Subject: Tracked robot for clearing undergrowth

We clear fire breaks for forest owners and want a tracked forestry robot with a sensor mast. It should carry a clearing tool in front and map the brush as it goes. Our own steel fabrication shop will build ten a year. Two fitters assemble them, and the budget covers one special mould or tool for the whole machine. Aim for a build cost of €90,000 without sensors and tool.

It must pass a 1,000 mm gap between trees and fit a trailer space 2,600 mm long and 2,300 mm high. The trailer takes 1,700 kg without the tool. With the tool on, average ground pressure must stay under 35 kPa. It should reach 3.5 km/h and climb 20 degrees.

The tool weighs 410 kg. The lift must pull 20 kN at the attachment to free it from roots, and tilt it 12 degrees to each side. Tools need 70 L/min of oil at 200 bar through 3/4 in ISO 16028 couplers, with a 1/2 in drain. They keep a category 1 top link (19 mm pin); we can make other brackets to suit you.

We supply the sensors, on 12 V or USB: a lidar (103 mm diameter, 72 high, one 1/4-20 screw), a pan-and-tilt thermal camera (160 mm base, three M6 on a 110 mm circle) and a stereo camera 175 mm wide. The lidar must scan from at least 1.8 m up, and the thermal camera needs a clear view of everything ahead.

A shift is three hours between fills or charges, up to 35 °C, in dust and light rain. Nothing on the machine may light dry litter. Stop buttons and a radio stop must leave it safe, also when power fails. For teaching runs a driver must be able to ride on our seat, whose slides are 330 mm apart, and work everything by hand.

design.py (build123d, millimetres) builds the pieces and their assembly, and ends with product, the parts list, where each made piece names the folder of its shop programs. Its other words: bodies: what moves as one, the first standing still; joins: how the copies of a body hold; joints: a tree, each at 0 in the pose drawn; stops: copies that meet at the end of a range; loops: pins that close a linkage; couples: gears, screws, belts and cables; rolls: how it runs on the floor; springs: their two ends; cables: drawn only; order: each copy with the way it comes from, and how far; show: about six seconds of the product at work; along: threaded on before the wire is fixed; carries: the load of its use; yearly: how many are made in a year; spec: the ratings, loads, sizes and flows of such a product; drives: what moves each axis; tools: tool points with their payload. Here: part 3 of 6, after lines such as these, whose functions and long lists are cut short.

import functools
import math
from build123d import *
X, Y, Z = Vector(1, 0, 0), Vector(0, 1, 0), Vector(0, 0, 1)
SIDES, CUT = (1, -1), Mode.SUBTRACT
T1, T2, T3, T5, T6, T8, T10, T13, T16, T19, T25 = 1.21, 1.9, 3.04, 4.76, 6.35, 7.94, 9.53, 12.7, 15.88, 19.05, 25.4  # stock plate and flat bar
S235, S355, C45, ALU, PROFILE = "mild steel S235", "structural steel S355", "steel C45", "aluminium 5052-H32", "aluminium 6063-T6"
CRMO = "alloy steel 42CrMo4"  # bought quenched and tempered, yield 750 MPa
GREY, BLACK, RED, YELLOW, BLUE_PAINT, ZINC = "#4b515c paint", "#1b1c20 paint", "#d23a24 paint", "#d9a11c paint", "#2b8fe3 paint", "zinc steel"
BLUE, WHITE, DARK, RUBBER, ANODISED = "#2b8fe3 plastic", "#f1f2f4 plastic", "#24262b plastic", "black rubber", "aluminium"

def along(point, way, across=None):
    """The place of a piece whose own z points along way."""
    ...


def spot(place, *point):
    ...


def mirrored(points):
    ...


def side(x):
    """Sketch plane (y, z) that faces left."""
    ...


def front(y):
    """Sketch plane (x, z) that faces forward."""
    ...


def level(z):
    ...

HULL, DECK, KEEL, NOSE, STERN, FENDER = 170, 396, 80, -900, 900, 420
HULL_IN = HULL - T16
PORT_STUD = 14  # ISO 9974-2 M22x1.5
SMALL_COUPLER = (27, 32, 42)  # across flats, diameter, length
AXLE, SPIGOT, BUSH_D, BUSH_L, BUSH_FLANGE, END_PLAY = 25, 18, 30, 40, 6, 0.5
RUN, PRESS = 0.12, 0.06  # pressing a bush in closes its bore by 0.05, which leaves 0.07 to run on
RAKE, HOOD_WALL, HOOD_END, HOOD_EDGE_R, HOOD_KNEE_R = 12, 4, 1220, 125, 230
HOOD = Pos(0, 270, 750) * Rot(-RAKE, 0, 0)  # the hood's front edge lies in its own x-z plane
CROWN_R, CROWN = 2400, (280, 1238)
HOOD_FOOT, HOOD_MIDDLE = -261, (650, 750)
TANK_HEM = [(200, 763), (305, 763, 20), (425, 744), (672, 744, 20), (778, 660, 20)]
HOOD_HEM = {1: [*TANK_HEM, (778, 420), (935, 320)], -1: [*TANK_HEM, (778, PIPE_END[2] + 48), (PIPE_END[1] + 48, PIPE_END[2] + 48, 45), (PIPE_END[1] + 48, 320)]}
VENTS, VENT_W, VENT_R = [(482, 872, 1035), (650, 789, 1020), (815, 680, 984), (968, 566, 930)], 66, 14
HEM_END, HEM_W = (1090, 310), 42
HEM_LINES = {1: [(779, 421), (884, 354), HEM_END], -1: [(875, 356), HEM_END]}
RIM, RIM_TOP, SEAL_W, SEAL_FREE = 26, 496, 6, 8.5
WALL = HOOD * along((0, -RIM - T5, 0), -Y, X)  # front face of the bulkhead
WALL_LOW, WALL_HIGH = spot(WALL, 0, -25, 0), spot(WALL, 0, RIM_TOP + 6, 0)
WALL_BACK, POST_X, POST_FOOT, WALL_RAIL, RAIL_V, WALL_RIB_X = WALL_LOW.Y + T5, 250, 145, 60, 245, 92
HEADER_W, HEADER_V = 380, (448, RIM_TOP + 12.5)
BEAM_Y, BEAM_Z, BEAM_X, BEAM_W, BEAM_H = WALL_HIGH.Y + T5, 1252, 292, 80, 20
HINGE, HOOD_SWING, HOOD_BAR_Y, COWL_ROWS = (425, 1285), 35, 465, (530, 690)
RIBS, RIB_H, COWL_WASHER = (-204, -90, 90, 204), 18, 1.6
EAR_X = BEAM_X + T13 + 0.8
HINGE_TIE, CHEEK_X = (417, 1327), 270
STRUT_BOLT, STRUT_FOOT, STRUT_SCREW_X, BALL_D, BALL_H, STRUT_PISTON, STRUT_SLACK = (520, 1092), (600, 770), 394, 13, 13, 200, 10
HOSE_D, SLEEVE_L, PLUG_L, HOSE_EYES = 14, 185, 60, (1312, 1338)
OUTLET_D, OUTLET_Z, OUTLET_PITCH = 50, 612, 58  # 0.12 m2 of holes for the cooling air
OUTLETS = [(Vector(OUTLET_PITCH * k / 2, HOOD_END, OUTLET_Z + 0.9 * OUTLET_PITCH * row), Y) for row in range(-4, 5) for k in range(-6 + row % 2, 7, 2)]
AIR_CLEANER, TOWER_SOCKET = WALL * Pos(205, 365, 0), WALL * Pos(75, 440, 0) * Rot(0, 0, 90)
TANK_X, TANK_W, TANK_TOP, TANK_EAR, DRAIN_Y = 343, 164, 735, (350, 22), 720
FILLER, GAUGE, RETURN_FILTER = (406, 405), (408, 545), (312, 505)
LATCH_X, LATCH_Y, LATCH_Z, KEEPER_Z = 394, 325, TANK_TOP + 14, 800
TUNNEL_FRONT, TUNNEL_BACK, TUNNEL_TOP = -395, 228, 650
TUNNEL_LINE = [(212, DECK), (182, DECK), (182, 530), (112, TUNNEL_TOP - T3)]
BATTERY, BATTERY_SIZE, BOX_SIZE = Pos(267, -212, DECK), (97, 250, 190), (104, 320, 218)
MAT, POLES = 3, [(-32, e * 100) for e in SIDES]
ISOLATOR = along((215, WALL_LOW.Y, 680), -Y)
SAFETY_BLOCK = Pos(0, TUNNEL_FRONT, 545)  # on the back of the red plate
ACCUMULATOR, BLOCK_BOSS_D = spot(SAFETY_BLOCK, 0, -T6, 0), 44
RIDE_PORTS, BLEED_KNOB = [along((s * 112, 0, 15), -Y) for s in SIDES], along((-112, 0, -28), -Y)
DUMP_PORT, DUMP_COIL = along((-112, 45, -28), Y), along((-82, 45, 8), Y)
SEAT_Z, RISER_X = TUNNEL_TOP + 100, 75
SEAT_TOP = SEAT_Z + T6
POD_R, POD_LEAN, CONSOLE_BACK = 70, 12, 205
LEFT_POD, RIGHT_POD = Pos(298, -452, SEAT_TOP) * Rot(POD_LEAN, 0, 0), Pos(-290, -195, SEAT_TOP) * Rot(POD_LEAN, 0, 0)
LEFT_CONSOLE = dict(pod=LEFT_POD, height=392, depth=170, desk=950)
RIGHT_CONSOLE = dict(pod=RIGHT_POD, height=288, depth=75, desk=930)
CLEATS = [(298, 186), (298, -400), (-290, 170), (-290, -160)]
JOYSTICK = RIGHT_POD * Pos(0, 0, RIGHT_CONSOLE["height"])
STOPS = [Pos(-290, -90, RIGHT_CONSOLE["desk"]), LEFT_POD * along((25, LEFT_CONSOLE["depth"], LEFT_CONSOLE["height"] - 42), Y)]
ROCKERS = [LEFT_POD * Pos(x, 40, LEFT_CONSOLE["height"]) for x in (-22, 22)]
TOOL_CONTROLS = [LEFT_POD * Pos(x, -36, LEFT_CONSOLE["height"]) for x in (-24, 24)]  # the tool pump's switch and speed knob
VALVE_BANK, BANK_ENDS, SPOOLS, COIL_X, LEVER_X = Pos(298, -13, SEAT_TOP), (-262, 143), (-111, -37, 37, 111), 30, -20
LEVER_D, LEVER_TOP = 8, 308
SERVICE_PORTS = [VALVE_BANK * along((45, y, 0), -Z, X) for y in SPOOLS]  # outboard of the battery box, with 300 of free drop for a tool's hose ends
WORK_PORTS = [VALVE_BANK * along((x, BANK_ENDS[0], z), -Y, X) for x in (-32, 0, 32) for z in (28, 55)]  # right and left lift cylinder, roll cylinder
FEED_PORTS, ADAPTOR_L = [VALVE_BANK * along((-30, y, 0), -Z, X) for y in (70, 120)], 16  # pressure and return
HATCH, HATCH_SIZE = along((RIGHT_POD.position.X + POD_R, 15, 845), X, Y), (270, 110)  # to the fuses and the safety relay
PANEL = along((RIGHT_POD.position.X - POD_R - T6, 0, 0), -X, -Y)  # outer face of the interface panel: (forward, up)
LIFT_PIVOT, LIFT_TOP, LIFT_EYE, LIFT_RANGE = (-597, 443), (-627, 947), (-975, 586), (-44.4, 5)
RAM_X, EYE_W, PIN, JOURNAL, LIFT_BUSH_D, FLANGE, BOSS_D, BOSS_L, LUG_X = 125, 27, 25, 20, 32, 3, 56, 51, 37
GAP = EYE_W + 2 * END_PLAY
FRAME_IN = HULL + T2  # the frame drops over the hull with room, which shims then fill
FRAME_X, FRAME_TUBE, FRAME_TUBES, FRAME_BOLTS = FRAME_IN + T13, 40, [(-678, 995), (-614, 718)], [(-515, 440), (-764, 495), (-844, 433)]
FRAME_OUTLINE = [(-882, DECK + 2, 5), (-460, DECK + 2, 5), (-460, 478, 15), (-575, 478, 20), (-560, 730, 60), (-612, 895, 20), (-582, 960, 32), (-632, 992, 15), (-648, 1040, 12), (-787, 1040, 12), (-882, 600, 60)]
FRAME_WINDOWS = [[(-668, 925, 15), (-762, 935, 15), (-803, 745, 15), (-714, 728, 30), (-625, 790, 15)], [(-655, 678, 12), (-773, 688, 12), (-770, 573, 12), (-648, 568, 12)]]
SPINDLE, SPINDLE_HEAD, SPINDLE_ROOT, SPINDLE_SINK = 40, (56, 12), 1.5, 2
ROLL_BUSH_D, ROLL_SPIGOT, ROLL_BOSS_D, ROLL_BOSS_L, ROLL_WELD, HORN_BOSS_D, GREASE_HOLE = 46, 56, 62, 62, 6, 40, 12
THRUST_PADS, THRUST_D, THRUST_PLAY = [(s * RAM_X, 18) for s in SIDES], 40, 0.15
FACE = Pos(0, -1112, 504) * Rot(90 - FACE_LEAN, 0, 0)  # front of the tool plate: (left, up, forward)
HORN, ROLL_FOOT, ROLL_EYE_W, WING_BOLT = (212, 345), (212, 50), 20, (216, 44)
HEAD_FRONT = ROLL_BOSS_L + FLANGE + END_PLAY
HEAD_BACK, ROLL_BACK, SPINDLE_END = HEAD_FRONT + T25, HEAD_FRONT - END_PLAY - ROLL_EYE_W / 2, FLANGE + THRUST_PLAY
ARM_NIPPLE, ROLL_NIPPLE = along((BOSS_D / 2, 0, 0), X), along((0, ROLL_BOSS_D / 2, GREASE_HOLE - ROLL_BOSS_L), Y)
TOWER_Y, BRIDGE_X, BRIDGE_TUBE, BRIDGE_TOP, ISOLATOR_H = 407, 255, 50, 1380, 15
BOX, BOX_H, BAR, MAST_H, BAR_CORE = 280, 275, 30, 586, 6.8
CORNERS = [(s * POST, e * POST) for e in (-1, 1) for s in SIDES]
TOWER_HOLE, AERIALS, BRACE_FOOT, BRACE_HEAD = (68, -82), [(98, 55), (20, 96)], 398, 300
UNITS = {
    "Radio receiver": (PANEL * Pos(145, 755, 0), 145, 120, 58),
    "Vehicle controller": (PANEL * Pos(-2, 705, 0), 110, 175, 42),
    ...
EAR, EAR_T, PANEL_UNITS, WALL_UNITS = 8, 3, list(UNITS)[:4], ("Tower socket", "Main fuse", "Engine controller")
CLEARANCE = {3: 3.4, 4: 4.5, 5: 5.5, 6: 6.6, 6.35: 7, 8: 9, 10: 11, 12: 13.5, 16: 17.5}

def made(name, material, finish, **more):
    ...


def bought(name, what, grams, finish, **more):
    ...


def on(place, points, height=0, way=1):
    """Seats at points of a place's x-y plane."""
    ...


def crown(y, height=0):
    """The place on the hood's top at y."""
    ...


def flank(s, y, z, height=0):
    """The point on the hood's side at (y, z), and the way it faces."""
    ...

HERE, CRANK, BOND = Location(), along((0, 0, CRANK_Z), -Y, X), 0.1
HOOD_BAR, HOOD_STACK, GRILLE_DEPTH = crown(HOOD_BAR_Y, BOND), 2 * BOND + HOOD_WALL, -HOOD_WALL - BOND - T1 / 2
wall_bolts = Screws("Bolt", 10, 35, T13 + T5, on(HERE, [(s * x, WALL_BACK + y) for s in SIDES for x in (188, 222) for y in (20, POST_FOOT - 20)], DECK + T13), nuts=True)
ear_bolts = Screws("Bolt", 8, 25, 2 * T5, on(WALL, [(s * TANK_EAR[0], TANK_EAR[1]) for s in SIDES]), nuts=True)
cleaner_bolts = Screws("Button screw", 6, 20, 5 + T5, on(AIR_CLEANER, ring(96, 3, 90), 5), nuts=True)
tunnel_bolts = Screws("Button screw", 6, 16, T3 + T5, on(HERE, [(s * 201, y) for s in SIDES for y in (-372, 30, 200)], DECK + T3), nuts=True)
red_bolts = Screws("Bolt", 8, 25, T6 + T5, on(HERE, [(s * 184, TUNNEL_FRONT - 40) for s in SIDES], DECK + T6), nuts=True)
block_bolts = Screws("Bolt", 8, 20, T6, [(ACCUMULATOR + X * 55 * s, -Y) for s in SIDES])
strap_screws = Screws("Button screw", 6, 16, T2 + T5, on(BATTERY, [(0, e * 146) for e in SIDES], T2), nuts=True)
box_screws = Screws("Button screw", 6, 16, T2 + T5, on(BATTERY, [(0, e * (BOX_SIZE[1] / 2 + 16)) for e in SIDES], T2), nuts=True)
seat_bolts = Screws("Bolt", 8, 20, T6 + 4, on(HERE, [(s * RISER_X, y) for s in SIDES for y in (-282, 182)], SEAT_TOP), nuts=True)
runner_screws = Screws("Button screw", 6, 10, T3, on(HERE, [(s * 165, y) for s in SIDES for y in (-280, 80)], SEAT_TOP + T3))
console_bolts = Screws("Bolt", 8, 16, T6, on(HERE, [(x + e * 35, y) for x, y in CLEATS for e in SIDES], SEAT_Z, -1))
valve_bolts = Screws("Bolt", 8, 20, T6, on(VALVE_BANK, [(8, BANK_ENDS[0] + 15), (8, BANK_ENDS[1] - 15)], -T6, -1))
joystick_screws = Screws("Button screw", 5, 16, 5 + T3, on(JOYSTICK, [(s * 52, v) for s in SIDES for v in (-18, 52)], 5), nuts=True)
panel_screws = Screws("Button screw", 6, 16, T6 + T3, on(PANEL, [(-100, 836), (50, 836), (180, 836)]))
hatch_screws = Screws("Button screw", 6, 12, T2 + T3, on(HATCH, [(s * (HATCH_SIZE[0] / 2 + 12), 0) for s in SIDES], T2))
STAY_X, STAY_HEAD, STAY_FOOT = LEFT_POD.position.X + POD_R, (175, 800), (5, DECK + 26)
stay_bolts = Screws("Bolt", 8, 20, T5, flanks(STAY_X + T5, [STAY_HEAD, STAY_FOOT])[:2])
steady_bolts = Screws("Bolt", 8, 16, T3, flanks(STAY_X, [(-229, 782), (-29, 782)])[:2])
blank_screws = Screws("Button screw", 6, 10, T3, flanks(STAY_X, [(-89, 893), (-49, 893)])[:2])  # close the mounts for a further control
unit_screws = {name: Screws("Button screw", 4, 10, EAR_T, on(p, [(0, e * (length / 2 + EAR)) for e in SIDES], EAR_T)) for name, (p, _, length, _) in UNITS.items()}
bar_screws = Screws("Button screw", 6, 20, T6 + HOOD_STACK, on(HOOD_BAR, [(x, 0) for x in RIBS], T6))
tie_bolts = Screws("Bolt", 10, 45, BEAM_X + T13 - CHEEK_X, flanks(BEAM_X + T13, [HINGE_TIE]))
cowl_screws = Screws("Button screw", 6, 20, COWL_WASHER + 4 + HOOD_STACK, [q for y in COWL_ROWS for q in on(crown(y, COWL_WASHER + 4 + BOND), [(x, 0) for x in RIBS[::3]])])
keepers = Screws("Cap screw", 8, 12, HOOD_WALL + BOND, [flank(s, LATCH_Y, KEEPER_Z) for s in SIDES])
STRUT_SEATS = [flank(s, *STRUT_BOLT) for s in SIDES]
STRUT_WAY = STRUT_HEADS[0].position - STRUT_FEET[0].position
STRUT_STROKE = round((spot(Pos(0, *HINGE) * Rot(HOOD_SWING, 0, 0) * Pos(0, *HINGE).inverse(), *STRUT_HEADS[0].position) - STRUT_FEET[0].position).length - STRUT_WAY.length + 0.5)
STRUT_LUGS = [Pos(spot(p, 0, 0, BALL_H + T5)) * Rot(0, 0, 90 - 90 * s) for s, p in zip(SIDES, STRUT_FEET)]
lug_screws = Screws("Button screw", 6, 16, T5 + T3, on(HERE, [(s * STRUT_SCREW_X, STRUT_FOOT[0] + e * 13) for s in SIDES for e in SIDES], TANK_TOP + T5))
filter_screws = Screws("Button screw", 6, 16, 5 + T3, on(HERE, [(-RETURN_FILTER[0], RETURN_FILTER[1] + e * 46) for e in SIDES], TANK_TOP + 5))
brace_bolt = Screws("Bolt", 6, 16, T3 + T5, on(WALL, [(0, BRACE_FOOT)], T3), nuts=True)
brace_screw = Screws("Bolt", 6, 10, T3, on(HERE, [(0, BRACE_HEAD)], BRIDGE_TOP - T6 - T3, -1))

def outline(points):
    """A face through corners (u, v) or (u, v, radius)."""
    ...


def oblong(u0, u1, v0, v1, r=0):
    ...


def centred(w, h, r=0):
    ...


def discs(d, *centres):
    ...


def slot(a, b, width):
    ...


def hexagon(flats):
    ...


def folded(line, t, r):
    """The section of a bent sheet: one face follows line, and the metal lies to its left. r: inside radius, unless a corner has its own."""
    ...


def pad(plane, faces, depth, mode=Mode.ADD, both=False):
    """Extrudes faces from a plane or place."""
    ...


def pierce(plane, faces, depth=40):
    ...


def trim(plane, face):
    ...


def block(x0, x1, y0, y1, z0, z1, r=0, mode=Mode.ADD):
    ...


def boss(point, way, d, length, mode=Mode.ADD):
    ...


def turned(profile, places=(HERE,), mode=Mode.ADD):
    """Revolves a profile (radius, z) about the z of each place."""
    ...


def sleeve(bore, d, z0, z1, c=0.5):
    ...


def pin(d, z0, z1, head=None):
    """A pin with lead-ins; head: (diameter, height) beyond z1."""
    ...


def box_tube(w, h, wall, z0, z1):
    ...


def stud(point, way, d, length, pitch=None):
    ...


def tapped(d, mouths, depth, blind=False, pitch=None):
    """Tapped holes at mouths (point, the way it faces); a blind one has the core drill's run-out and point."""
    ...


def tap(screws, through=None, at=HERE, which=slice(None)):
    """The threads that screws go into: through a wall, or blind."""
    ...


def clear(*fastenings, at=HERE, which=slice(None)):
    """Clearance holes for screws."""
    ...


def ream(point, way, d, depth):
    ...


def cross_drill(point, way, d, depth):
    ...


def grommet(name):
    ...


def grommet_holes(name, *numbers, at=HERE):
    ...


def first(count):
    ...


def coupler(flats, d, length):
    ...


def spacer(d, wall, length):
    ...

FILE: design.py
@bought("Return filter", "tank-top return filter 10 um, 100 L/min, with 1 bar bypass, flange O-ring, filler, breather and dipstick", 1400, "aluminium")
def make_return_filter():
    with BuildPart() as part:
        turned([(0, -190), (30, -190, 8), (30, 0), (36, 0), (36, 55, 5), (20, 55), (20, 70, 3), (0, 70)])
        pad(level(0), slot((0, -46), (0, 46), 22), 5)
        clear(filter_screws, at=Pos(-RETURN_FILTER[0], RETURN_FILTER[1], TANK_TOP))
    return part.part


# Bulkhead and tower bridge
RIM_LINE = mirrored([(381, 16), (358, RIM_TOP)])


@made("Bulkhead", S235, GREY)
def make_bulkhead():
    with BuildPart() as part:
        pad(side(0), folded([(WALL_HIGH.Y, BEAM_Z + BEAM_H + 4), (WALL_HIGH.Y, WALL_HIGH.Z), (WALL_LOW.Y, WALL_LOW.Z), (WALL_LOW.Y, DECK)], T5, 6), 400, both=True)
        trim(WALL, outline(mirrored([(POST_X, -420), (POST_X, -4, 6), (RIM_LINE[0][0] + 1, -4, 4), (*RIM_LINE[1], HOOD_EDGE_R), (225, RIM_TOP), (225, 600)])))
        pierce(front(WALL_LOW.Y), outline(mirrored([(165, DECK - 10), (165, 530, 20), (105, 640, 20)])), 60)  # pumps and hoses
        pierce(AIR_CLEANER, discs(150), 10)
        pierce(ISOLATOR, discs(22.3), 10)
        grommet_holes("Grommet", 2)  # battery leads
        clear(ear_bolts, cleaner_bolts, brace_bolt)
        for name in WALL_UNITS:
            tap(unit_screws[name], T5)
    return part.part


def behind_wall(v, depth):
    return tuple(spot(WALL, 0, v, -T5 - depth))[1:]


@made("Bulkhead post", S355, GREY)
def make_bulkhead_post():
    with BuildPart() as part:
        top, foot = RAIL_V + WALL_RAIL / 2 + 6, DECK + T13
        knee = (WALL_BACK, WALL_LOW.Z - T5 * math.tan(math.radians(RAKE / 2)), 8)
        pad(side(0), outline([(WALL_BACK, foot), (WALL_BACK + POST_FOOT, foot), (*behind_wall(top, WALL_RAIL + 10), 6), behind_wall(top, 0), knee]), T8 / 2, both=True)
    return part.part


@made("Post foot", S355, GREY)
def make_post_foot():  # reaches in over the hull side
    with BuildPart() as part:
        pad(level(0), oblong(HULL_IN, POST_X + 5, -POST_FOOT / 2, POST_FOOT / 2, 3), T13)
        clear(wall_bolts, at=Pos(0, WALL_BACK + POST_FOOT / 2, DECK))
    return part.part


@made("Bulkhead rail", S235, GREY)
def make_bulkhead_rail():  # takes the ribs' moment out to the posts
    with BuildPart() as part:
        box_tube(WALL_RAIL, WALL_RAIL, 3, T8 - POST_X, POST_X - T8)
    return part.part


@made("Bulkhead rib", S355, GREY)
def make_bulkhead_rib():
    with BuildPart() as part:
        foot, top = RAIL_V + WALL_RAIL / 2, RIM_TOP - 11
        pad(side(0), outline([behind_wall(*p) for p in ((foot, 0), (foot, WALL_RAIL - 4), (top - 14, 38), (top, T13), (HEADER_V[0], T13), (HEADER_V[0], 0))]), T8 / 2, both=True)
    return part.part


@made("Bulkhead header", S355, GREY)
def make_bulkhead_header():  # ties the hinge beam to the ribs
    with BuildPart() as part:
        pad(level(-T13), oblong(-HEADER_W / 2, HEADER_W / 2, *HEADER_V), T13)
    return part.part


@made("Bulkhead rim", S235, GREY)
def make_bulkhead_rim():
    with BuildPart() as part:
        pad(level(0), folded(RIM_LINE, T3, HOOD_EDGE_R - T3), RIM - SEAL_W)
        pad(level(RIM - SEAL_W - T13), oblong(-HEADER_W / 2 - 1, HEADER_W / 2 + 1, *HEADER_V), T13, CUT)
    return part.part


@bought("Hood seal", "self-adhesive EPDM sponge strip 8.5 x 8", 20, RUBBER, material="foam")
def make_hood_seal():  # the shut hood squeezes it by 29 %
    with BuildPart() as part:
        pad(level(SEAL_W - SEAL_FREE), folded(RIM_LINE, 8, HOOD_EDGE_R - 8), SEAL_FREE)
    return part.part


@made("Hinge beam", S235, BLACK)
def make_hinge_beam():
    with BuildPart() as part:
        box_tube(BEAM_W, BEAM_H, 3, -BEAM_X, BEAM_X)
    return part.part


@made("Hinge lug", S235, BLACK)
def make_hinge_lug():
    with BuildPart() as part:
        pad(side(0), outline([(-78, -36, 3), (0, -36, 10), (20, -10, 15), (20, 68, 18), (-35, 68, 10), (-35, 5, 15), (-78, -10, 5)]), T13 / 2, both=True)
        tapped(10, [((T13 / 2, 0, 0), X)], T13)
        clear(tie_bolts, at=Pos(BEAM_X + T13 / 2, *HINGE))
    return part.part


@made("Hinge cheek", S235, BLACK)
def make_hinge_cheek():  # braces the hinge lug through the tie bolt
    with BuildPart() as part:
        (y, z), foot = HINGE_TIE, BEAM_Z + BEAM_H
        pad(side(0), outline([(BEAM_Y + 10, foot), (BEAM_Y + BEAM_W - 6, foot), (y + 22, z + 22, 16), (y - 26, z + 22, 16)]), T10 / 2, both=True)
        tapped(10, [((T10 / 2, y, z), X)], T10)
    return part.part


@made("Hinge spacer", S235, ZINC)
def make_hinge_spacer():
    return spacer(15, 2, BEAM_X - CHEEK_X)


@made("Strut lug", S235, GREY)
def make_strut_lug():  # stands on the tank, and reaches out under the hood's hem to its screws
    with BuildPart() as part:
        drop = TANK_TOP - STRUT_FOOT[1]
        pad(front(0), folded([(0, 14), (0, drop), (STRUT_SCREW_X + 10 - STRUT_LUGS[0].position.X, drop)], T5, 6), 23, both=True)
        pierce(side(0), discs(CLEARANCE[8]), 10)
        clear(lug_screws, at=STRUT_LUGS[0])
    return part.part


@made("Bridge leg", S235, BLACK)
def make_bridge_leg():
    with BuildPart() as part:
        box_tube(BRIDGE_TUBE, BRIDGE_TUBE, 3, 0, BRIDGE_TOP - T6 - 30 - BEAM_Z - BEAM_H)
    return part.part


@made("Bridge beam", S235, BLACK)
def make_bridge_beam():
    with BuildPart() as part:
        box_tube(BRIDGE_TUBE, 30, 3, -BRIDGE_X, BRIDGE_X)
    return part.part


@made("Bridge plate", S235, BLACK)
def make_bridge_plate():
    with BuildPart() as part:
        pad(level(0), centred(BOX + 6, BOX + 6, 10), T6)
        pierce(level(0), discs(CLEARANCE[8], *CORNERS))
        grommet_holes("Grommet", 1, at=Pos(0, TOWER_Y, BRIDGE_TOP - T6))
        tap(brace_screw, T6, Pos(0, TOWER_Y, BRIDGE_TOP - T6))
    return part.part


@made("Tower brace", S235, ZINC)
def make_tower_brace():
    with BuildPart() as part:
        foot = [tuple(spot(WALL, 0, v, 0))[1:] for v in (BRACE_FOOT - 16, BRACE_FOOT + 28)]
        pad(side(0), folded([*foot, (BRACE_HEAD - 28, BRIDGE_TOP - T6 - T3), (BRACE_HEAD + 16, BRIDGE_TOP - T6 - T3)], T3, 4), 13, both=True)
        clear(brace_bolt, brace_screw)
    return part.part


def in_hood(plane):
    return Plane(HOOD.inverse() * plane.location)


def hood_form(inset, start=0, foot=100):
    """The hood's skin, or what lies inset within it, run on to y = start and z = foot."""
    with BuildPart() as part:
        with BuildSketch(in_hood(side(0))) as profile:
            with Locations((CROWN[0], CROWN[1] - CROWN_R)):
                Circle(CROWN_R - inset)
            with Locations((start, foot)):
                Rectangle(HOOD_END - inset - start, CROWN_R, align=Align.MIN, mode=Mode.INTERSECT)
            fillet(profile.vertices().group_by(Axis.X)[-1].sort_by(Axis.Y)[-1], HOOD_KNEE_R - inset)
        extrude(amount=500, both=True)
        for s in SIDES:
            point, way = flank(s, 0, 0, -inset)
            split(bisect_by=in_hood(Plane(point, z_dir=way)), keep=Keep.BOTTOM)
        faces = part.faces().sort_by(Axis.X)
        fillet([e for f in (faces[0], faces[-1]) for e in f.edges() if (p := spot(HOOD, *e.center())).Y > start + 1 and p.Z > foot + 1], HOOD_EDGE_R - inset)
    return part.part


def hood_side(s):
    """The plane (aft, up) in which one side is cut while the hood lies on the other."""
    way = flank(-s, 0, 0)[1] * -s
    return in_hood(Plane(along(flank(s, *HOOD_MIDDLE)[0], way, Z.cross(way)) * Pos(*HOOD_MIDDLE).inverse()))


def vent(y, low, high):
    fore, aft = y - VENT_W / 2, y + VENT_W / 2
    return [(u, v, VENT_R) for u, v in ((aft, low), (aft, high - 8), (fore, high), (fore, low + 26))]


HOOD_HOLE_D, COWL_VENTS = 22, [q for y in (570, 620, 670) for q in on(crown(y), [(x, 0) for x in (-120, -60, 0, 60, 120)])]


@made("Hood", "PC-ABS V0", BLUE)
def make_hood():
    skin, room = hood_form(0), hood_form(HOOD_WALL, -10, 90)
    with BuildPart() as part:
        add(skin)
        add(room, mode=CUT)
        split(bisect_by=Plane.XZ, keep=Keep.BOTTOM)
        split(bisect_by=level(HOOD_FOOT))
        for s in SIDES:
            pierce(hood_side(s), [outline([*HOOD_HEM[s], (TANK_HEM[0][0], HOOD_HEM[s][-1][1])]), *(outline(vent(*sizes)) for sizes in VENTS)], 120)
        clear(bar_screws, cowl_screws, at=HOOD)
        pierce(in_hood(front(HOOD_END)), discs(OUTLET_D, *((p.X, p.Z) for p, _ in OUTLETS)), 2 * HOOD_WALL)
        with Locations([HOOD.inverse() * along(p, w) for p, w in COWL_VENTS + keepers.seats + STRUT_SEATS]):
            Cylinder(HOOD_HOLE_D / 2, 4 * HOOD_WALL, mode=CUT)
    return part.part


def on_flank(s, height):
    """The place (aft, up) of a flat piece so far off the hood's side."""
    point, way = flank(s, 0, 0, height)
    return along(point, way * s, flank(s, 1, 0)[0] - flank(s, 0, 0)[0])


@made("Grille", ALU, "#4a4340 paint")
def make_grille():
    with BuildPart() as part:
        pad(level(0), outline([(425, 855, 15), (680, 770, 30), (790, 662, 30), (940, 550, 20), (1025, 550, 20), (1025, 940, 20), (550, 1108, 15), (425, 1108, 15)]), T1 / 2, both=True)
        pierce(level(0), [oblong(y + u - 3.25, y + u + 3.25, z, z + (high - low) / 3 - 5) for y, low, high in VENTS for u in range(-27, 28, 9) for z in (low + (high - low) * k / 3 for k in range(3))])
        pierce(on_flank(1, GRILLE_DEPTH).inverse() * along(*STRUT_SEATS[0]), discs(CLEARANCE[8]))
    return part.part


def hem_strip(s):  # the step along the hood's lower edge is a bonded strip
    with BuildPart() as part:
        pad(level(0), outline([*((y, z, 3) for y, z in HEM_LINES[s]), *((y, z + HEM_W, 12) for y, z in HEM_LINES[s][::-1])]), T3 / 2, both=True)
    return part.part


@made("Left hem strip", ALU, BLUE_PAINT)
def make_left_hem_strip():
    return hem_strip(1)


@made("Right hem strip", ALU, BLUE_PAINT)
def make_right_hem_strip():
    return hem_strip(-1)


@made("Keeper plate", ALU, ANODISED)
def make_keeper_plate():  # bonded inside the hood, behind the latch keepers and the struts' studs
    with BuildPart() as part:
        pad(level(-T8), discs(50), T8)
        tapped(8, [((0, 0, 0), Z)], T8)
    return part.part


@bought("Keeper collar", "thick washer DIN 7349 M8", 9, ZINC)
def make_keeper_collar():  # takes the screw's load off the hood
    with BuildPart() as part:
        sleeve(8.4, 21, 0, keepers.grip, 0.3)
    return part.part


@made("Hood bar", S235, GREY)
def make_hood_bar():
    with BuildPart() as part:
        _, y, z = spot(HOOD_BAR.inverse(), 0, *HINGE)
        pad(front(0), folded(mirrored([(-EAR_X - T6, 90), (-EAR_X - T6, 0)]), T6, 8), 80, both=True)
        trim(side(0), outline([(-20, -5), (20, -5), (20, 30, 20), (y + 12, z + 18, 16), (y - 20, z + 18, 16), (y - 20, z - 14, 12), (-20, 24, 4)]))
        pierce(side(0), discs(12.3, (y, z)), 400)
        clear(bar_screws, at=HOOD_BAR)
    return part.part


@made("Hood rib", ALU, ANODISED)
def make_hood_rib():  # bonded under the crown, it takes the screws and spreads the hinge's moment
    with BuildPart() as part:
        centre, radius = (CROWN[0], CROWN[1] - CROWN_R), CROWN_R - HOOD_WALL - BOND
        pad(side(0), outline([tuple(crown(y, h).position)[1:] for y, h in ((435, 10), (435, -40), (760, -40), (760, 10))]), T13 / 2, both=True)
        trim(side(0), discs(2 * radius, centre)[0])
        pierce(side(0), discs(2 * (radius - RIB_H), centre))
        tapped(6, [q for y in (HOOD_BAR_Y, *COWL_ROWS) for q in on(crown(y), [(0, 0)], -HOOD_WALL - BOND)], RIB_H + 0.01)
    return part.part


@made("Cowl", "PA12", "#3c4350 plastic")
def make_cowl():  # lets hot air out to the rear
    with BuildPart() as part:
        centre = (CROWN[0], CROWN[1] - CROWN_R)
        pad(side(0), discs(2 * (CROWN_R + BOND + 4), centre), 216, both=True)
        block(-216, 216, 505, 720, 1100, 1300, 8, Mode.INTERSECT)
        pad(front(720), outline(mirrored([(194, 1180), (176, 1283, 12)])), 215)
        pad(front(721), outline(mirrored([(191, 1180), (173.5, 1280, 9)])), 213, CUT)
        pierce(side(0), discs(2 * (CROWN_R + BOND), centre), 300)
        clear(cowl_screws)
    return part.part


@bought("Cowl washer", "large washer ISO 7093 M6", 3, ZINC)
def make_cowl_washer():
    with BuildPart() as part:
        sleeve(6.4, 18, 0, COWL_WASHER, 0.2)
    return part.part


@bought("Hinge screw", "shoulder screw ISO 7379 12 x 8, M10", 30, ZINC)
def make_hinge_screw():
    with BuildPart() as part:
        pin(11.95, 0, 8, (18, 9))
        stud((0, 0, 0), -Z, 10, 16)
        pad(level(12), hexagon(6), 5, CUT)
    return part.part


GAS_SPRING = "gas spring 18/8, stroke 90, 200 N, with M8 ball joints DIN 71802"


def ball_socket(z):
    """A socket at z that closes round its ball and opens along x."""
    boss((-10, 0, z), X, 20, 14)
    with Locations((0, 0, z)):
        Sphere(BALL_D / 2 + 0.05, rotation=(0, 90, 0), mode=CUT)


@bought("Strut barrel", GAS_SPRING, 190, BLACK)
def make_strut_barrel():
    with BuildPart() as part:
        top, full, gland = STRUT_WAY.length, STRUT_PISTON + 10 + STRUT_SLACK, STRUT_PISTON - STRUT_STROKE
        turned([(4.05, 100), (9, 100, 2), (9, top - 22, 3), (5, top - 22), (5, top - 8), (0, top - 8), (0, full), (7.5, full), (7.5, gland), (4.05, gland)])
        ball_socket(top)
    return part.part


@bought("Strut rod", GAS_SPRING, 110, "chrome")
def make_strut_rod():
    with BuildPart() as part:
        turned([(0, 8), (4, 8), (4, STRUT_PISTON), (7.45, STRUT_PISTON), (7.45, STRUT_PISTON + 10), (0, STRUT_PISTON + 10)])
        ball_socket(0)
    return part.part


@bought("Ball stud", GAS_SPRING, 22, ZINC)
def make_ball_stud():
    with BuildPart() as part:
        Sphere(BALL_D / 2)
        boss((0, 0, 0), Z, 8, BALL_H)
        pad(level(BALL_H - 4), hexagon(13), 4)
        stud((0, 0, BALL_H), Z, 8, 22.5)
    return part.part


TOOL_HOSE = "end of a spare tool hose: blue burst sleeve and capped quick plug"


@bought("Hose sleeve", TOOL_HOSE, 60, "#4aa8ee plastic")
def make_hose_sleeve():  # hangs on its hose from the hinge lug
    with BuildPart() as part:
        sleeve(HOSE_D, 30, 0, SLEEVE_L, 2)
    return part.part


@bought("Hose plug", TOOL_HOSE, 90, ZINC)
def make_hose_plug():
    with BuildPart() as part:
        turned([(0, -PLUG_L), (8, -PLUG_L, 2), (8, -44), (10, -42), (10, 0), (HOSE_D / 2, 0), (HOSE_D / 2, -20), (0, -20)])
        pad(level(-36), hexagon(22), 10)
    return part.part


LATCH = "weld-on spring-loaded hood hasp with red grip"

LATCHES = [Pos(s * LATCH_X, LATCH_Y, LATCH_Z) * Rot(0, 0, 90 - 90 * s) for s in SIDES]


@bought("Latch base", LATCH, 25, "stainless steel", material="stainless steel 304")
def make_latch_base():
    with BuildPart() as part:
        pad(side(0), outline(mirrored([(15, TANK_TOP - LATCH_Z), (15, 5), (11.2, 5), (11.2, -10)])), 8, both=True)
        boss((0, -12, 0), Y, 5, 24)
    return part.part


@bought("Latch lever", LATCH, 60, "stainless steel")
def make_latch_lever():
    with BuildPart() as part:
        pad(front(0), outline([(-5, -5, 4), (5, -5, 4), (5, 12), (-9, 36), (-9, 68), (-14, 68), (-14, 34), (-5, 16)]), 11, both=True)
        pierce(front(0), discs(5.1))
        pierce(side(0), slot((0, KEEPER_Z - LATCH_Z - 2), (0, KEEPER_Z - LATCH_Z + 0.5), 15))
    return part.part


@bought("Latch grip", LATCH, 10, "#d8261c plastic")
def make_latch_grip():
    with BuildPart() as part:
        block(-15, -5, -9, 9, 68, 102, 3)
    return part.part


# Pump tunnel and battery
@made("Tunnel", S235, GREY)
def make_tunnel():
    with BuildPart() as part:
        pad(front(TUNNEL_BACK), folded(mirrored(TUNNEL_LINE)[::-1], T3, 4), TUNNEL_BACK - TUNNEL_FRONT)
        grommet_holes("Tunnel edging", 1, 2)  # hoses and harness
        clear(tunnel_bolts)
    return part.part


@made("Seat riser", S235, GREY)
def make_seat_riser():
    with BuildPart() as part:
        box_tube(50, 100, 4, -200, 300)
        clear(seat_bolts, at=along((RISER_X, 0, TUNNEL_TOP + 50), -Y, X))
    return part.part


@made("Red plate", S235, RED)
def make_red_plate():
    with BuildPart() as part:
        pad(side(0), folded([(TUNNEL_FRONT - 54, DECK), (TUNNEL_FRONT, DECK), (TUNNEL_FRONT, TUNNEL_TOP)], T6, 8), 196, both=True)
        trim(front(0), outline(mirrored([(196, DECK - 5), (196, 520, 10), (118, TUNNEL_TOP - 2, 10)])))
        grommet_holes("Grommet", 3)
        pierce(along(ACCUMULATOR, Y), discs(BLOCK_BOSS_D + 0.5), 10)
        for place in (*RIDE_PORTS, BLEED_KNOB):
            pierce(SAFETY_BLOCK * place, discs(26), 10)
        clear(red_bolts, block_bolts)
    return part.part


@bought("Accumulator", "diaphragm accumulator 2 L, 210 bar, M22x1.5", 5800, YELLOW)
def make_accumulator():  # switched in only with the tool on the ground, it carries most of the tool's weight while that follows the ground
    with BuildPart() as part:
        pad(level(0), hexagon(41), 12)
        turned([(0, 12), (86, 12, 55), (86, 72), (89, 74), (89, 80), (86, 82), (86, 142, 55), (0, 142)])
        stud((0, 0, 0), -Z, 22, PORT_STUD, 1.5)
    return part.part


@bought("Safety block", "accumulator safety block M22x1.5: relief valve 200 bar, normally open 12 V dump valve, hand bleed valve", 3100, "aluminium")
def make_safety_block():  # without power it empties the accumulator into the tank
    with BuildPart() as part:
        block(-130, 130, 0, 45, -45, 32, 3)
        boss((0, 0, 0), -Y, BLOCK_BOSS_D, T6)
        tapped(22, [((0, -T6, 0), -Y)], PORT_STUD + 3, pitch=1.5)
        pad(along((0, 22, 32), Z), hexagon(24), 36)  # relief valve
        pad(DUMP_COIL, discs(36), 50)
        turned([(0, 0), (6, 0), (6, 16), (12, 16), (12, 30, 2), (0, 30)], [BLEED_KNOB])
        for place in (*RIDE_PORTS, DUMP_PORT):
            pad(place, hexagon(19), ADAPTOR_L)
        tap(block_bolts, at=SAFETY_BLOCK)
    return part.part


@bought("Battery", "AGM starter battery 12 V 45 Ah, 500 A", 12500, DARK)
def make_battery():
    with BuildPart() as part:
        pad(level(0), centred(*BATTERY_SIZE[:2], 4), BATTERY_SIZE[2])
        chamfer(part.edges().group_by(Axis.Z)[-1], 2)
        pad(level(BATTERY_SIZE[2]), discs(16, *POLES), 14)
    return part.part


@bought("Battery tray", "self-adhesive ribbed rubber battery tray", 110, RUBBER, material="rubber EPDM")
def make_battery_tray():  # as the strap squeezes it
    with BuildPart() as part:
        pad(level(0), centred(BATTERY_SIZE[0] + 2 * MAT, BATTERY_SIZE[1] + 2 * MAT, 4 + MAT), 22)
        pad(level(MAT), centred(*BATTERY_SIZE[:2], 4), 22, CUT)
    return part.part


@bought("Terminal clamp", "battery terminal clamp in an insulating cover", 45, DARK)
def make_terminal_clamp():
    with BuildPart() as part:
        turned([(8, 0), (13, 0), (13, 19, 3), (0, 19), (0, 14), (8, 14)])
    return part.part


@made("Battery strap", S235, ZINC)
def make_battery_strap():
    with BuildPart() as part:
        pad(side(0), folded(mirrored([(-157, 0), (-BATTERY_SIZE[1] / 2 - MAT, 0), (-BATTERY_SIZE[1] / 2 - MAT, BATTERY_SIZE[2] + MAT)]), T2, 2), 15, both=True)
        clear(strap_screws, at=BATTERY)
    return part.part


@made("Battery cover", S235, GREY)
def make_battery_cover():  # with its two screws out it slides off sideways
    with BuildPart() as part:
        pad(side(0), folded(mirrored([(-BOX_SIZE[1] / 2 - 27, 0), (-BOX_SIZE[1] / 2, 0), (-BOX_SIZE[1] / 2, BOX_SIZE[2])]), T2, 2), BOX_SIZE[0] / 2, both=True)
        clear(box_screws, at=BATTERY)
    return part.part


def battery_side():
    pad(side(0), outline(mirrored([(BOX_SIZE[1] / 2 + T2, 0), (BOX_SIZE[1] / 2 + T2, BOX_SIZE[2] + T2, 4)])), T2)


@made("Battery outer side", S235, GREY)
def make_battery_outer_side():
    with BuildPart() as part:
        battery_side()
    return part.part


@made("Battery inner side", S235, GREY)
def make_battery_inner_side():  # stays on the fender with the leads
    with BuildPart() as part:
        battery_side()
        grommet_holes("Battery grommet", 1, 2, at=BATTERY * Pos(-BOX_SIZE[0] / 2 - T2, 0, 0))
    return part.part


def panel_switch(head, wall):
    """A switch for a 22 mm panel hole (IEC 60947-5-1), whose ring nut clamps it."""
    with BuildPart() as part:
        turned([(0, -32), (10, -32), (10, 0), *head])
        stud((0, 0, 0), -Z, 22, wall + 9, 1.5)
    return part.part


@bought("Isolator switch", "battery isolator 12 V 250 A, 22 mm mount", 160, "#d8261c plastic")
def make_isolator_switch():
    return panel_switch([(22, 0), (22, 8), (14, 10), (12, 30, 3), (0, 30)], T5)


@bought("Stop button", "emergency stop button 40 mm, two break contacts, 12 V 6 A", 70, "#e0301c plastic")
def make_stop_button():
    return panel_switch([(15, 0), (15, 12), (10, 12), (10, 22), (20, 22), (20, 36, 8), (0, 39)], T3)


@bought("Ring nut", "panel nut M22x1.5", 6, DARK)
def make_ring_nut():
    with BuildPart() as part:
        pad(level(0), hexagon(27), 6)
        tapped(22, [((0, 0, 6), Z)], 6, pitch=1.5)
    return part.part


# Consoles
@made("Seat plate", S235, GREY)
def make_seat_plate():
    with BuildPart() as part:
        at, (xl, yl, _), (xr, yr, _) = Pos(0, 0, SEAT_Z), LEFT_POD.position, RIGHT_POD.position
        pad(level(0), outline([(xr - POD_R, CONSOLE_BACK, 4), (xr - POD_R, yr - POD_R, POD_R - 1), (-215, yr - POD_R, 20), (-195, -320, 20), (xl - POD_R, -320, 15), (xl - POD_R, yl - POD_R, POD_R - 1), (xl + POD_R, yl - POD_R, POD_R - 1), (xl + POD_R, CONSOLE_BACK, 4)]), T6)
        grommet_holes("Hose grommet", 1, at=at)
        grommet_holes("Harness grommet", 1, at=at)
        grommet_holes("Console grommet", 1, at=at)
        pierce(level(0), discs(36, *(tuple(p.position)[:2] for p in SERVICE_PORTS + FEED_PORTS)))
        clear(seat_bolts, console_bolts, valve_bolts, at=at)
        for screws in (runner_screws, unit_screws["Fuse box"], unit_screws["Safety relay"]):
            tap(screws, T6, at)
    return part.part


@made("Seat runner", S235, ZINC)
def make_seat_runner():
    with BuildPart() as part:
        pad(front(110), folded(mirrored([(-22, 26), (-22, 0)]), T3, 4), 420)
        clear(runner_screws, at=Pos(165, 0, SEAT_TOP))
    return part.part


def console_line(pod, height, depth, desk):
    """The console's back, desk, step and top, seen from the side."""
    lean = math.radians(POD_LEAN)
    step = (desk - SEAT_TOP - depth * math.sin(lean)) / math.cos(lean)
    return [(CONSOLE_BACK, SEAT_TOP), (CONSOLE_BACK, desk), *(tuple(spot(pod, 0, y, z))[1:] for y, z in ((depth, step), (depth, height), (-POD_R - 20, height)))]


def pod_plan(inset):
    return outline(mirrored([(POD_R - inset, 900), (POD_R - inset, inset - POD_R, POD_R - 4 - inset)]))


def console_wall(pod, **sizes):
    line = console_line(pod, **sizes)
    with BuildPart(mode=Mode.PRIVATE) as form:
        pad(pod, pod_plan(0), 500, both=True)
        trim(side(0), outline([*line, (line[-1][0], SEAT_TOP)]))
    thicken([f for f in form.faces() if abs(f.normal_at().X) > 0.1 or f.normal_at().Y < -0.9], -T3)


def console_lid(pod, **sizes):
    pad(side(pod.position.X), folded(console_line(pod, **sizes), T3, 4), POD_R, both=True)
    trim(pod, pod_plan(T3 + 0.2))


@made("Left console wall", S235, GREY)
def make_left_console_wall():
    with BuildPart() as part:
        console_wall(**LEFT_CONSOLE)
        pierce(side(STAY_X), discs(CLEARANCE[8], STAY_HEAD), 5)
        clear(steady_bolts, blank_screws)
    return part.part


def weld_nut(d, flats, height):
    with BuildPart() as part:
        pad(level(0), hexagon(flats), height)
        tapped(d, [((0, 0, height), Z)], height)
    return part.part


@bought("Weld nut M8", "weld nut DIN 929 M8", 6, "steel", material=S235)
def make_weld_nut_m8():
    return weld_nut(8, 14, 6.5)


@bought("Weld nut M6", "weld nut DIN 929 M6", 3, "steel", material=S235)
def make_weld_nut_m6():
    return weld_nut(6, 11, 5)


@made("Fuse hatch", S235, GREY)
def make_fuse_hatch():
    with BuildPart() as part:
        pad(level(0), centred(HATCH_SIZE[0] + 46, HATCH_SIZE[1] + 20, 12), T2)
        clear(hatch_screws, at=HATCH)
    return part.part


@made("Left console lid", S235, GREY)
def make_left_console_lid():
    with BuildPart() as part:
        console_lid(**LEFT_CONSOLE)
        pierce(Pos(VALVE_BANK.position.X, VALVE_BANK.position.Y, LEFT_CONSOLE["desk"]), [slot((-40, y), (0, y), 20) for y in SPOOLS], 5)
        pierce(STOPS[1], discs(22.3), 5)
        for place in ROCKERS:
            pierce(place, centred(21.2, 37), 5)
        for place in TOOL_CONTROLS:
            pierce(place, discs(22.3), 5)
    return part.part


@made("Right console wall", S235, GREY)
def make_right_console_wall():
    with BuildPart() as part:
        console_wall(**RIGHT_CONSOLE)
        clear(panel_screws, hatch_screws)
        pierce(HATCH, centred(*HATCH_SIZE, 12), 5)
        for name in PANEL_UNITS[:3]:
            boss(unit_screws[name].seats[0][0], X, 6, 15, CUT)  # room for the screw's tip
    return part.part


@made("Right console lid", S235, GREY)
def make_right_console_lid():
    with BuildPart() as part:
        console_lid(**RIGHT_CONSOLE)
        pierce(STOPS[0], discs(22.3), 5)
        pierce(JOYSTICK, discs(62), 5)
        clear(joystick_screws)
    return part.part


@made("Console cleat", S235, GREY)
def make_console_cleat():
    with BuildPart() as part:
        pad(level(0), centred(2 * (POD_R - T3), 28), T8)
        tap(console_bolts, T8, Pos(*CLEATS[0], SEAT_TOP), first(2))
    return part.part


@made("Console stay", S235, ZINC)
def make_console_stay():
    with BuildPart() as part:
        pad(side(0), slot(STAY_HEAD, STAY_FOOT, 26), T5)
        clear(stay_bolts, at=Pos(STAY_X, 0, 0))
    return part.part


@bought("Joystick", "two-axis CAN joystick with bellows and dead-man grip, 12 V", 900, DARK)
def make_joystick():
    with BuildPart() as part:
        block(-60, 60, -32, 62, 0, 5, 8)
        boss((0, 0, -60), Z, 60, 60)
        for k in range(6):
            pad(level(5 + 18 * k), centred(78 - 8 * k, 96 - 10 * k, 14), 8)
            pad(level(13 + 18 * k), centred(90 - 8 * k, 108 - 10 * k, 18), 10)
        turned([(0, 110), (17, 110), (15, 165), (0, 165)])
        turned([(0, -10), (15, -10), (19, 45, 40), (25, 85, 12), (0, 90)], [Pos(0, 0, 158) * Rot(16, 0, 0)])
        clear(joystick_screws, at=JOYSTICK)
    return part.part


@bought("Rocker switch", "snap-in vehicle rocker switch 21 x 37, 12 V 20 A", 25, WHITE, material="PA6")
def make_rocker_switch():  # ignition and start
    with BuildPart() as part:
        block(-10.5, 10.5, -18.4, 18.4, -30, 0)
        pad(side(0), outline([(-24, 0), (24, 0), (22, 10), (0, 5), (-22, 5)]), 13, both=True)
        pad(side(0), outline(mirrored([(19, -T3 - 0.1), (18.4, -12)])), 4, both=True)
    return part.part


@bought("Tool switch", "off-on selector switch, 22 mm mount, 12 V 6 A", 45, DARK)
def make_tool_switch():  # switches the tool pump
    return panel_switch([(15, 0), (15, 6), (10, 6), (10, 22, 3), (0, 22)], T3)


@bought("Speed knob", "potentiometer with knob, 22 mm mount", 50, DARK)
def make_speed_knob():  # sets the tool pump's flow
    return panel_switch([(15, 0), (15, 4), (14, 4), (13, 24, 3), (0, 24)], T3)


@bought("Valve bank", "four-section proportional valve with two-way 12 V actuators and hand levers, relief 160 bar, work ports open to the tank at rest", 16000, ZINC)
def make_valve_bank():  # two spools work lift and roll through the adaptors in front; the other two each serve a pair of couplers
    with BuildPart() as part:
        block(-50, 62, *BANK_ENDS, 0, 70, 6)
        for y in SPOOLS:
            block(-55, 58, y - 30, y + 30, 8, 95, 5)
            boss((COIL_X, y, 95), Z, 38, 55)  # actuator
            boss((LEVER_X, y, 95), Z, LEVER_D, LEVER_TOP - 95)
        tapped(22, [(spot(VALVE_BANK.inverse() * p, 0, 0, 0), -Z) for p in SERVICE_PORTS], PORT_STUD + 3, pitch=1.5)
        for place in WORK_PORTS + FEED_PORTS:
            pad(VALVE_BANK.inverse() * place, hexagon(19), ADAPTOR_L)
        for point, way in steady_bolts.seen(VALVE_BANK):
            boss(point - way * T3, -way, 22, 20)
        tap(valve_bolts, at=VALVE_BANK)
        tap(steady_bolts, 16, VALVE_BANK)
    return part.part


@bought("Lever grip", "push-on lever grip for an 8 mm rod", 10, DARK)
def make_lever_grip():
    r = (LEVER_D - PRESS) / 2
    with BuildPart() as part:
        turned([(0, 0), (r, 0), (r, -43), (7, -43, 2), (8, 7, 5), (0, 7)])
    return part.part


@bought("Service coupler", "ISO 16028 flat-face coupler 1/2 in, 250 bar, M22x1.5 port stud with soft seal", 170, ZINC)
def make_service_coupler():
    with BuildPart() as part:
        coupler(*SMALL_COUPLER)
        stud((0, 0, 0), -Z, 22, PORT_STUD, 1.5)
    return part.part


def service_cap():
    r, mouth = (SMALL_COUPLER[1] - PRESS) / 2, SMALL_COUPLER[2]
    with BuildPart() as part:
        turned([(0, mouth), (r, mouth), (r, mouth - 12), (r + 3, mouth - 12), (r + 3, mouth + 10, 4), (0, mouth + 10)])
    return part.part


@bought("Red cap", "push-on dust cap for a 1/2 in flat-face coupler, red", 8, "#e0301c plastic")
def make_red_cap():
    return service_cap()


@bought("Black cap", "push-on dust cap for a 1/2 in flat-face coupler, black", 8, DARK)
def make_black_cap():
    return service_cap()


@bought("Blue cap", "push-on dust cap for a 1/2 in flat-face coupler, blue", 8, "#2743c4 plastic")
def make_blue_cap():
    return service_cap()


@bought("Green cap", "push-on dust cap for a 1/2 in flat-face coupler, green", 8, "#1f7a3c plastic")
def make_green_cap():
    return service_cap()


@made("Interface panel", ALU, BLACK)
def make_interface_panel():
    with BuildPart() as part:
        pad(level(-T6), outline([(-122, 470, 8), (75, 470, 8), (75, 670, 10), (222, 670, 8), (222, 848, 8), (-122, 848, 8)]), T6)
        clear(panel_screws, at=PANEL)
        for name in PANEL_UNITS:
            tap(unit_screws[name], T6, PANEL)
    return part.part


@made("Hand guard", S235, GREY)
def make_hand_guard():  # beside the joystick
    with BuildPart() as part:
        pad(side(0), outline(mirrored([(62, -28, 26), (62, 28, 26), (16, 28, 6), (16, 130, 14)])), T5)
    return part.part


@made("Console clip", S235, ZINC)
def make_console_clip():
    with BuildPart() as part:
        pad(front(0), folded([(-20, 0), (0, 0), (0, -55)], T1, 1.5), 16, both=True)
    return part.part


@made("Name board", "acrylic", WHITE)
def make_name_board():
    with BuildPart() as part:
        pad(level(0), centred(245, 78, 4), 5)
    return part.part


def boxed(name, fins=0):
    """A sealed case with a lid seam, two screw ears and a round socket."""
    place, width, length, height = UNITS[name]
    with BuildPart() as part:
        pad(level(0), centred(width, length, 7), height)
        fillet(part.edges().group_by(Axis.Z)[-1], 3)
        pad(level(0.7 * height), centred(width + 1.6, length + 1.6, 8), 2)
        pad(level(0), centred(18, length + 4 * EAR - 2, 4), EAR_T)
        if fins:
            pad(level(height - 14), [Pos((k - (fins - 1) / 2) * 9, 0) * centred(5, length + 2) for k in range(fins)], 14, CUT)
        boss(socket(name), Y, 12, 9)
        clear(unit_screws[name], at=place)
    return part.part


def socket(name):
    _, width, length, height = UNITS[name]
    return Vector(max(width / 4, 12), -length / 2 - 8, min(height / 2, 40))


@bought("Radio receiver", "radio control receiver 2.4 GHz with stop channel, 12 V 3 W", 700, WHITE)
def make_radio_receiver():
    return boxed("Radio receiver")


@bought("Radio key", "radio control receiver 2.4 GHz with stop channel, 12 V 3 W", 30, "#f0c814 plastic")
def make_radio_key():
    with BuildPart() as part:
        turned([(0, 0), (10, 0), (10, 8), (18, 8, 3), (18, 34, 8), (0, 34)])
    return part.part


@bought("Vehicle controller", "mobile hydraulics controller, 16 outputs of 3 A, CAN, 12 V", 1200, "#33373f plastic")
def make_vehicle_controller():
    return boxed("Vehicle controller")


@bought("CAN interface", "CAN to Ethernet gateway 12 V 2 W", 200, WHITE)
def make_can_interface():
    return boxed("CAN interface")


@bought("Brake valve", "brake release solenoid valve in aluminium block, 12 V 18 W", 1300, "aluminium")
def make_brake_valve():
    return boxed("Brake valve")


@bought("Fuse box", "sealed fuse and relay box 12 V 100 A, eight ways", 450, DARK)
def make_fuse_box():
    return boxed("Fuse box")


@bought("Main fuse", "covered holder with bolt-in fuse 32 V 80 A", 90, DARK)
def make_main_fuse():
    return boxed("Main fuse")


@bought("Engine controller", "sealed engine speed governor and shut-down module, CAN, 12 V 5 A", 450, DARK)
def make_engine_controller():
    return boxed("Engine controller")


@bought("Safety relay", "two-channel safety relay with contactor, 12 V 40 A", 500, "#f0c814 plastic")
def make_safety_relay():
    return boxed("Safety relay")


@bought("Tower socket", "heavy-duty plug and socket in surface housing, 12 V 35 A", 220, "#9db8d6 paint")
def make_tower_socket():
    return boxed("Tower socket")


# Grommets
@bought("Grommet", "open grommet for a 50 mm hole", 14, RUBBER, material="rubber EPDM")
def make_grommet():
    return grommet("Grommet")


@bought("Tower grommet", "open grommet for a 36 mm hole", 5, RUBBER, material="rubber EPDM")
def make_tower_grommet():
    return grommet("Tower grommet")


@bought("Battery grommet", "open grommet for an 18 mm hole", 2, RUBBER, material="rubber EPDM")
def make_battery_grommet():
    return grommet("Battery grommet")


@bought("Hose grommet", "oval grommet for a 110 x 66 hole", 14, RUBBER, material="rubber EPDM")
def make_hose_grommet():
    return grommet("Hose grommet")


@bought("Console grommet", "open grommet for a 32 mm hole", 5, RUBBER, material="rubber EPDM")
def make_console_grommet():
    return grommet("Console grommet")


@bought("Harness grommet", "oval grommet for a 96 x 46 hole", 14, RUBBER, material="rubber EPDM")
def make_harness_grommet():
    return grommet("Harness grommet")


@bought("Tunnel edging", "grommet strip for 3 mm sheet", 20, RUBBER, material="rubber EPDM")
def make_tunnel_edging():
    return grommet("Tunnel edging")


@bought("Web edging", "grommet strip for 13 mm plate", 45, RUBBER, material="rubber EPDM")
def make_web_edging():
    return grommet("Web edging")


# Tool lift
def diamonds():
    return [Pos(*p) * Rot(0, 0, 45) * centred(FRAME_TUBE + 0.2, FRAME_TUBE + 0.2, 9) for p in FRAME_TUBES]


@made("Frame plate", S355, GREY)
def make_frame_plate():
    with BuildPart() as part:
        pad(side(0), outline(FRAME_OUTLINE), T13)
        pierce(side(0), [outline(w) for w in FRAME_WINDOWS] + diamonds() + discs(PIN + 0.3, LIFT_PIVOT, LIFT_TOP) + discs(CLEARANCE[16], *FRAME_BOLTS))
    return part.part


@made("Frame shim", S235, ZINC)
def make_frame_shim():  # cut from the sheet that suits the gap as welded
    with BuildPart() as part:
        pad(side(0), outline([(-872, DECK + 6, 5), (-470, DECK + 6, 5), (-470, 474, 15), (-602, 474, 30), (-662, 518, 30), (-845, 518, 20), (-872, 450, 20)]), T2)
        pierce(side(0), discs(PIN + 2, LIFT_PIVOT) + discs(CLEARANCE[16], *FRAME_BOLTS))
    return part.part


@made("Frame tube", S355, GREY)
def make_frame_tube():
    with BuildPart() as part:
        box_tube(FRAME_TUBE, FRAME_TUBE, 5, -FRAME_X, FRAME_X)
    return part.part


@made("Top link lug", S355, GREY)
def make_top_link_lug():
    with BuildPart() as part:
        pad(side(0), outline([(-775, 1092, 20), (-680, 1092, 20), (-636, 1000, 20), (-590, 958, 28), (-628, 860, 60), (-566, 725, 25), (-605, 668, 25), (-715, 720, 30), (-750, 800, 40), (-728, 950, 60)]), T10 / 2, both=True)
        pierce(side(0), diamonds() + discs(PIN + 0.3, LIFT_TOP) + discs(19.5, (-745, 1066), (-703, 1062), (-715, 820), (-700, 772)))  # ISO 730 category 1 top link pin
    return part.part


@made("Lift shaft", CRMO, ZINC)
def make_lift_shaft():
    with BuildPart() as part:
        pad(level(0), discs(PIN - RUN), 2 * FRAME_X)
        tapped(12, [((0, 0, 0), -Z), ((0, 0, 2 * FRAME_X), Z)], 24, blind=True)
    return part.part


@made("Middle spacer", S235, GREY)
def make_middle_spacer():
    return spacer(32, 3, RAM_X - LUG_X - (GAP + T10) / 2)


@made("Eye spacer", S235, GREY)
def make_eye_spacer():
    return spacer(32, 3, FRAME_IN - RAM_X - GAP / 2)


def behind_face(v, depth):
    return tuple(spot(FACE, 0, v, -depth))[1:]


@made("Lift arm", S355, GREY)
def make_lift_arm():  # arched over the hull's nose
    with BuildPart() as part:
        pad(side(0), outline([(*behind_face(-44, HEAD_BACK), 1), (-932, 538, 40), (-565, 385, 40), (-540, 470, 40), (-925, 600, 40), (-984, 632, 26), (-1010, 585, 30), behind_face(100, HEAD_BACK - 8), behind_face(80, HEAD_BACK)]), T10 / 2, both=True)
        pierce(side(0), discs(BOSS_D + 0.3, LIFT_PIVOT) + discs(PIN + 0.3, LIFT_EYE))
    return part.part


@made("Arm boss", S355, GREY)
def make_arm_boss():
    with BuildPart() as part:
        sleeve(LIFT_BUSH_D, BOSS_D, -BOSS_L / 2, BOSS_L / 2)
        tapped(10, on(ARM_NIPPLE, [(0, 0)]), 14, pitch=1)
    return part.part


def flanged_bush(bore, d, length):
    a, b = bore / 2, (d + PRESS) / 2
    turned([(a + 0.5, -length), (b - 0.5, -length), (b, 1.5 - length), (b, 0), (26, 0), (26, FLANGE), (a + 0.5, FLANGE), (a, FLANGE - 0.5), (a, 0.5 - length)])


@made("Lift bush", "phosphor bronze", "bronze")
def make_lift_bush():
    with BuildPart() as part:
        flanged_bush(PIN, LIFT_BUSH_D, 20)
    return part.part


@made("Roll bush", "phosphor bronze", "bronze")
def make_roll_bush():  # the rear one is pressed in with its grease hole under the nipple
    with BuildPart() as part:
        flanged_bush(SPINDLE, ROLL_BUSH_D, 20)
        cross_drill((0, (ROLL_BUSH_D + PRESS) / 2, -GREASE_HOLE), -Y, 4, 5)
    return part.part


@made("Lift head", S355, GREY)
def make_lift_head():  # carries the roll spindle, and on its ear the roll cylinder's foot
    with BuildPart() as part:
        u, v = ROLL_FOOT
        pad(level(0), outline([(150, -46, 8), (150, v - 26, 12), (u + 30, v - 26, 20), (u + 30, v + 30, 20), (95, v + 30, 8), (70, 48, 15), (-70, 48, 15), (-95, v + 30, 8), (-150, v + 30, 8), (-150, -46, 8)]), T25)
        pierce(level(0), discs(SPINDLE) + discs(CLEARANCE[8], *THRUST_PADS))
        turned([(0, 0), (SPINDLE / 2 + SPINDLE_SINK, 0), (SPINDLE / 2 - 1, SPINDLE_SINK + 1), (0, SPINDLE_SINK + 1)], mode=CUT)
        ream((u, v, T25), -Z, JOURNAL, T25)
        tapped(8, [((u + 30, v, T25 / 2), X)], 23)
    return part.part


@made("Thrust pad", "phosphor bronze", "bronze")
def make_thrust_pad():  # backs the wing bar; both tracks pushing on one wing tip (12.9 kN) put 39 kN on it
    with BuildPart() as part:
        pin(THRUST_D, 0, HEAD_FRONT - T2 - 2 * T19 - THRUST_PLAY)
        tapped(8, [((0, 0, 0), -Z)], 15, blind=True)
    return part.part


@made("Pad shim", S235, ZINC)
def make_pad_shim():  # a pack of the sheets that give its pad 0.15 of play as welded, drawn as one
    with BuildPart() as part:
        pad(level(0), discs(THRUST_D), T2)
        pierce(level(0), discs(CLEARANCE[8]))
    return part.part


@made("Roll foot pin", CRMO, ZINC)
def make_roll_foot_pin():  # its head keeps the eye on; held by a cup-point set screw
    with BuildPart() as part:
        pin(JOURNAL - RUN, 0, T25 + ROLL_EYE_W + 2 * END_PLAY, (28, 4))
    return part.part
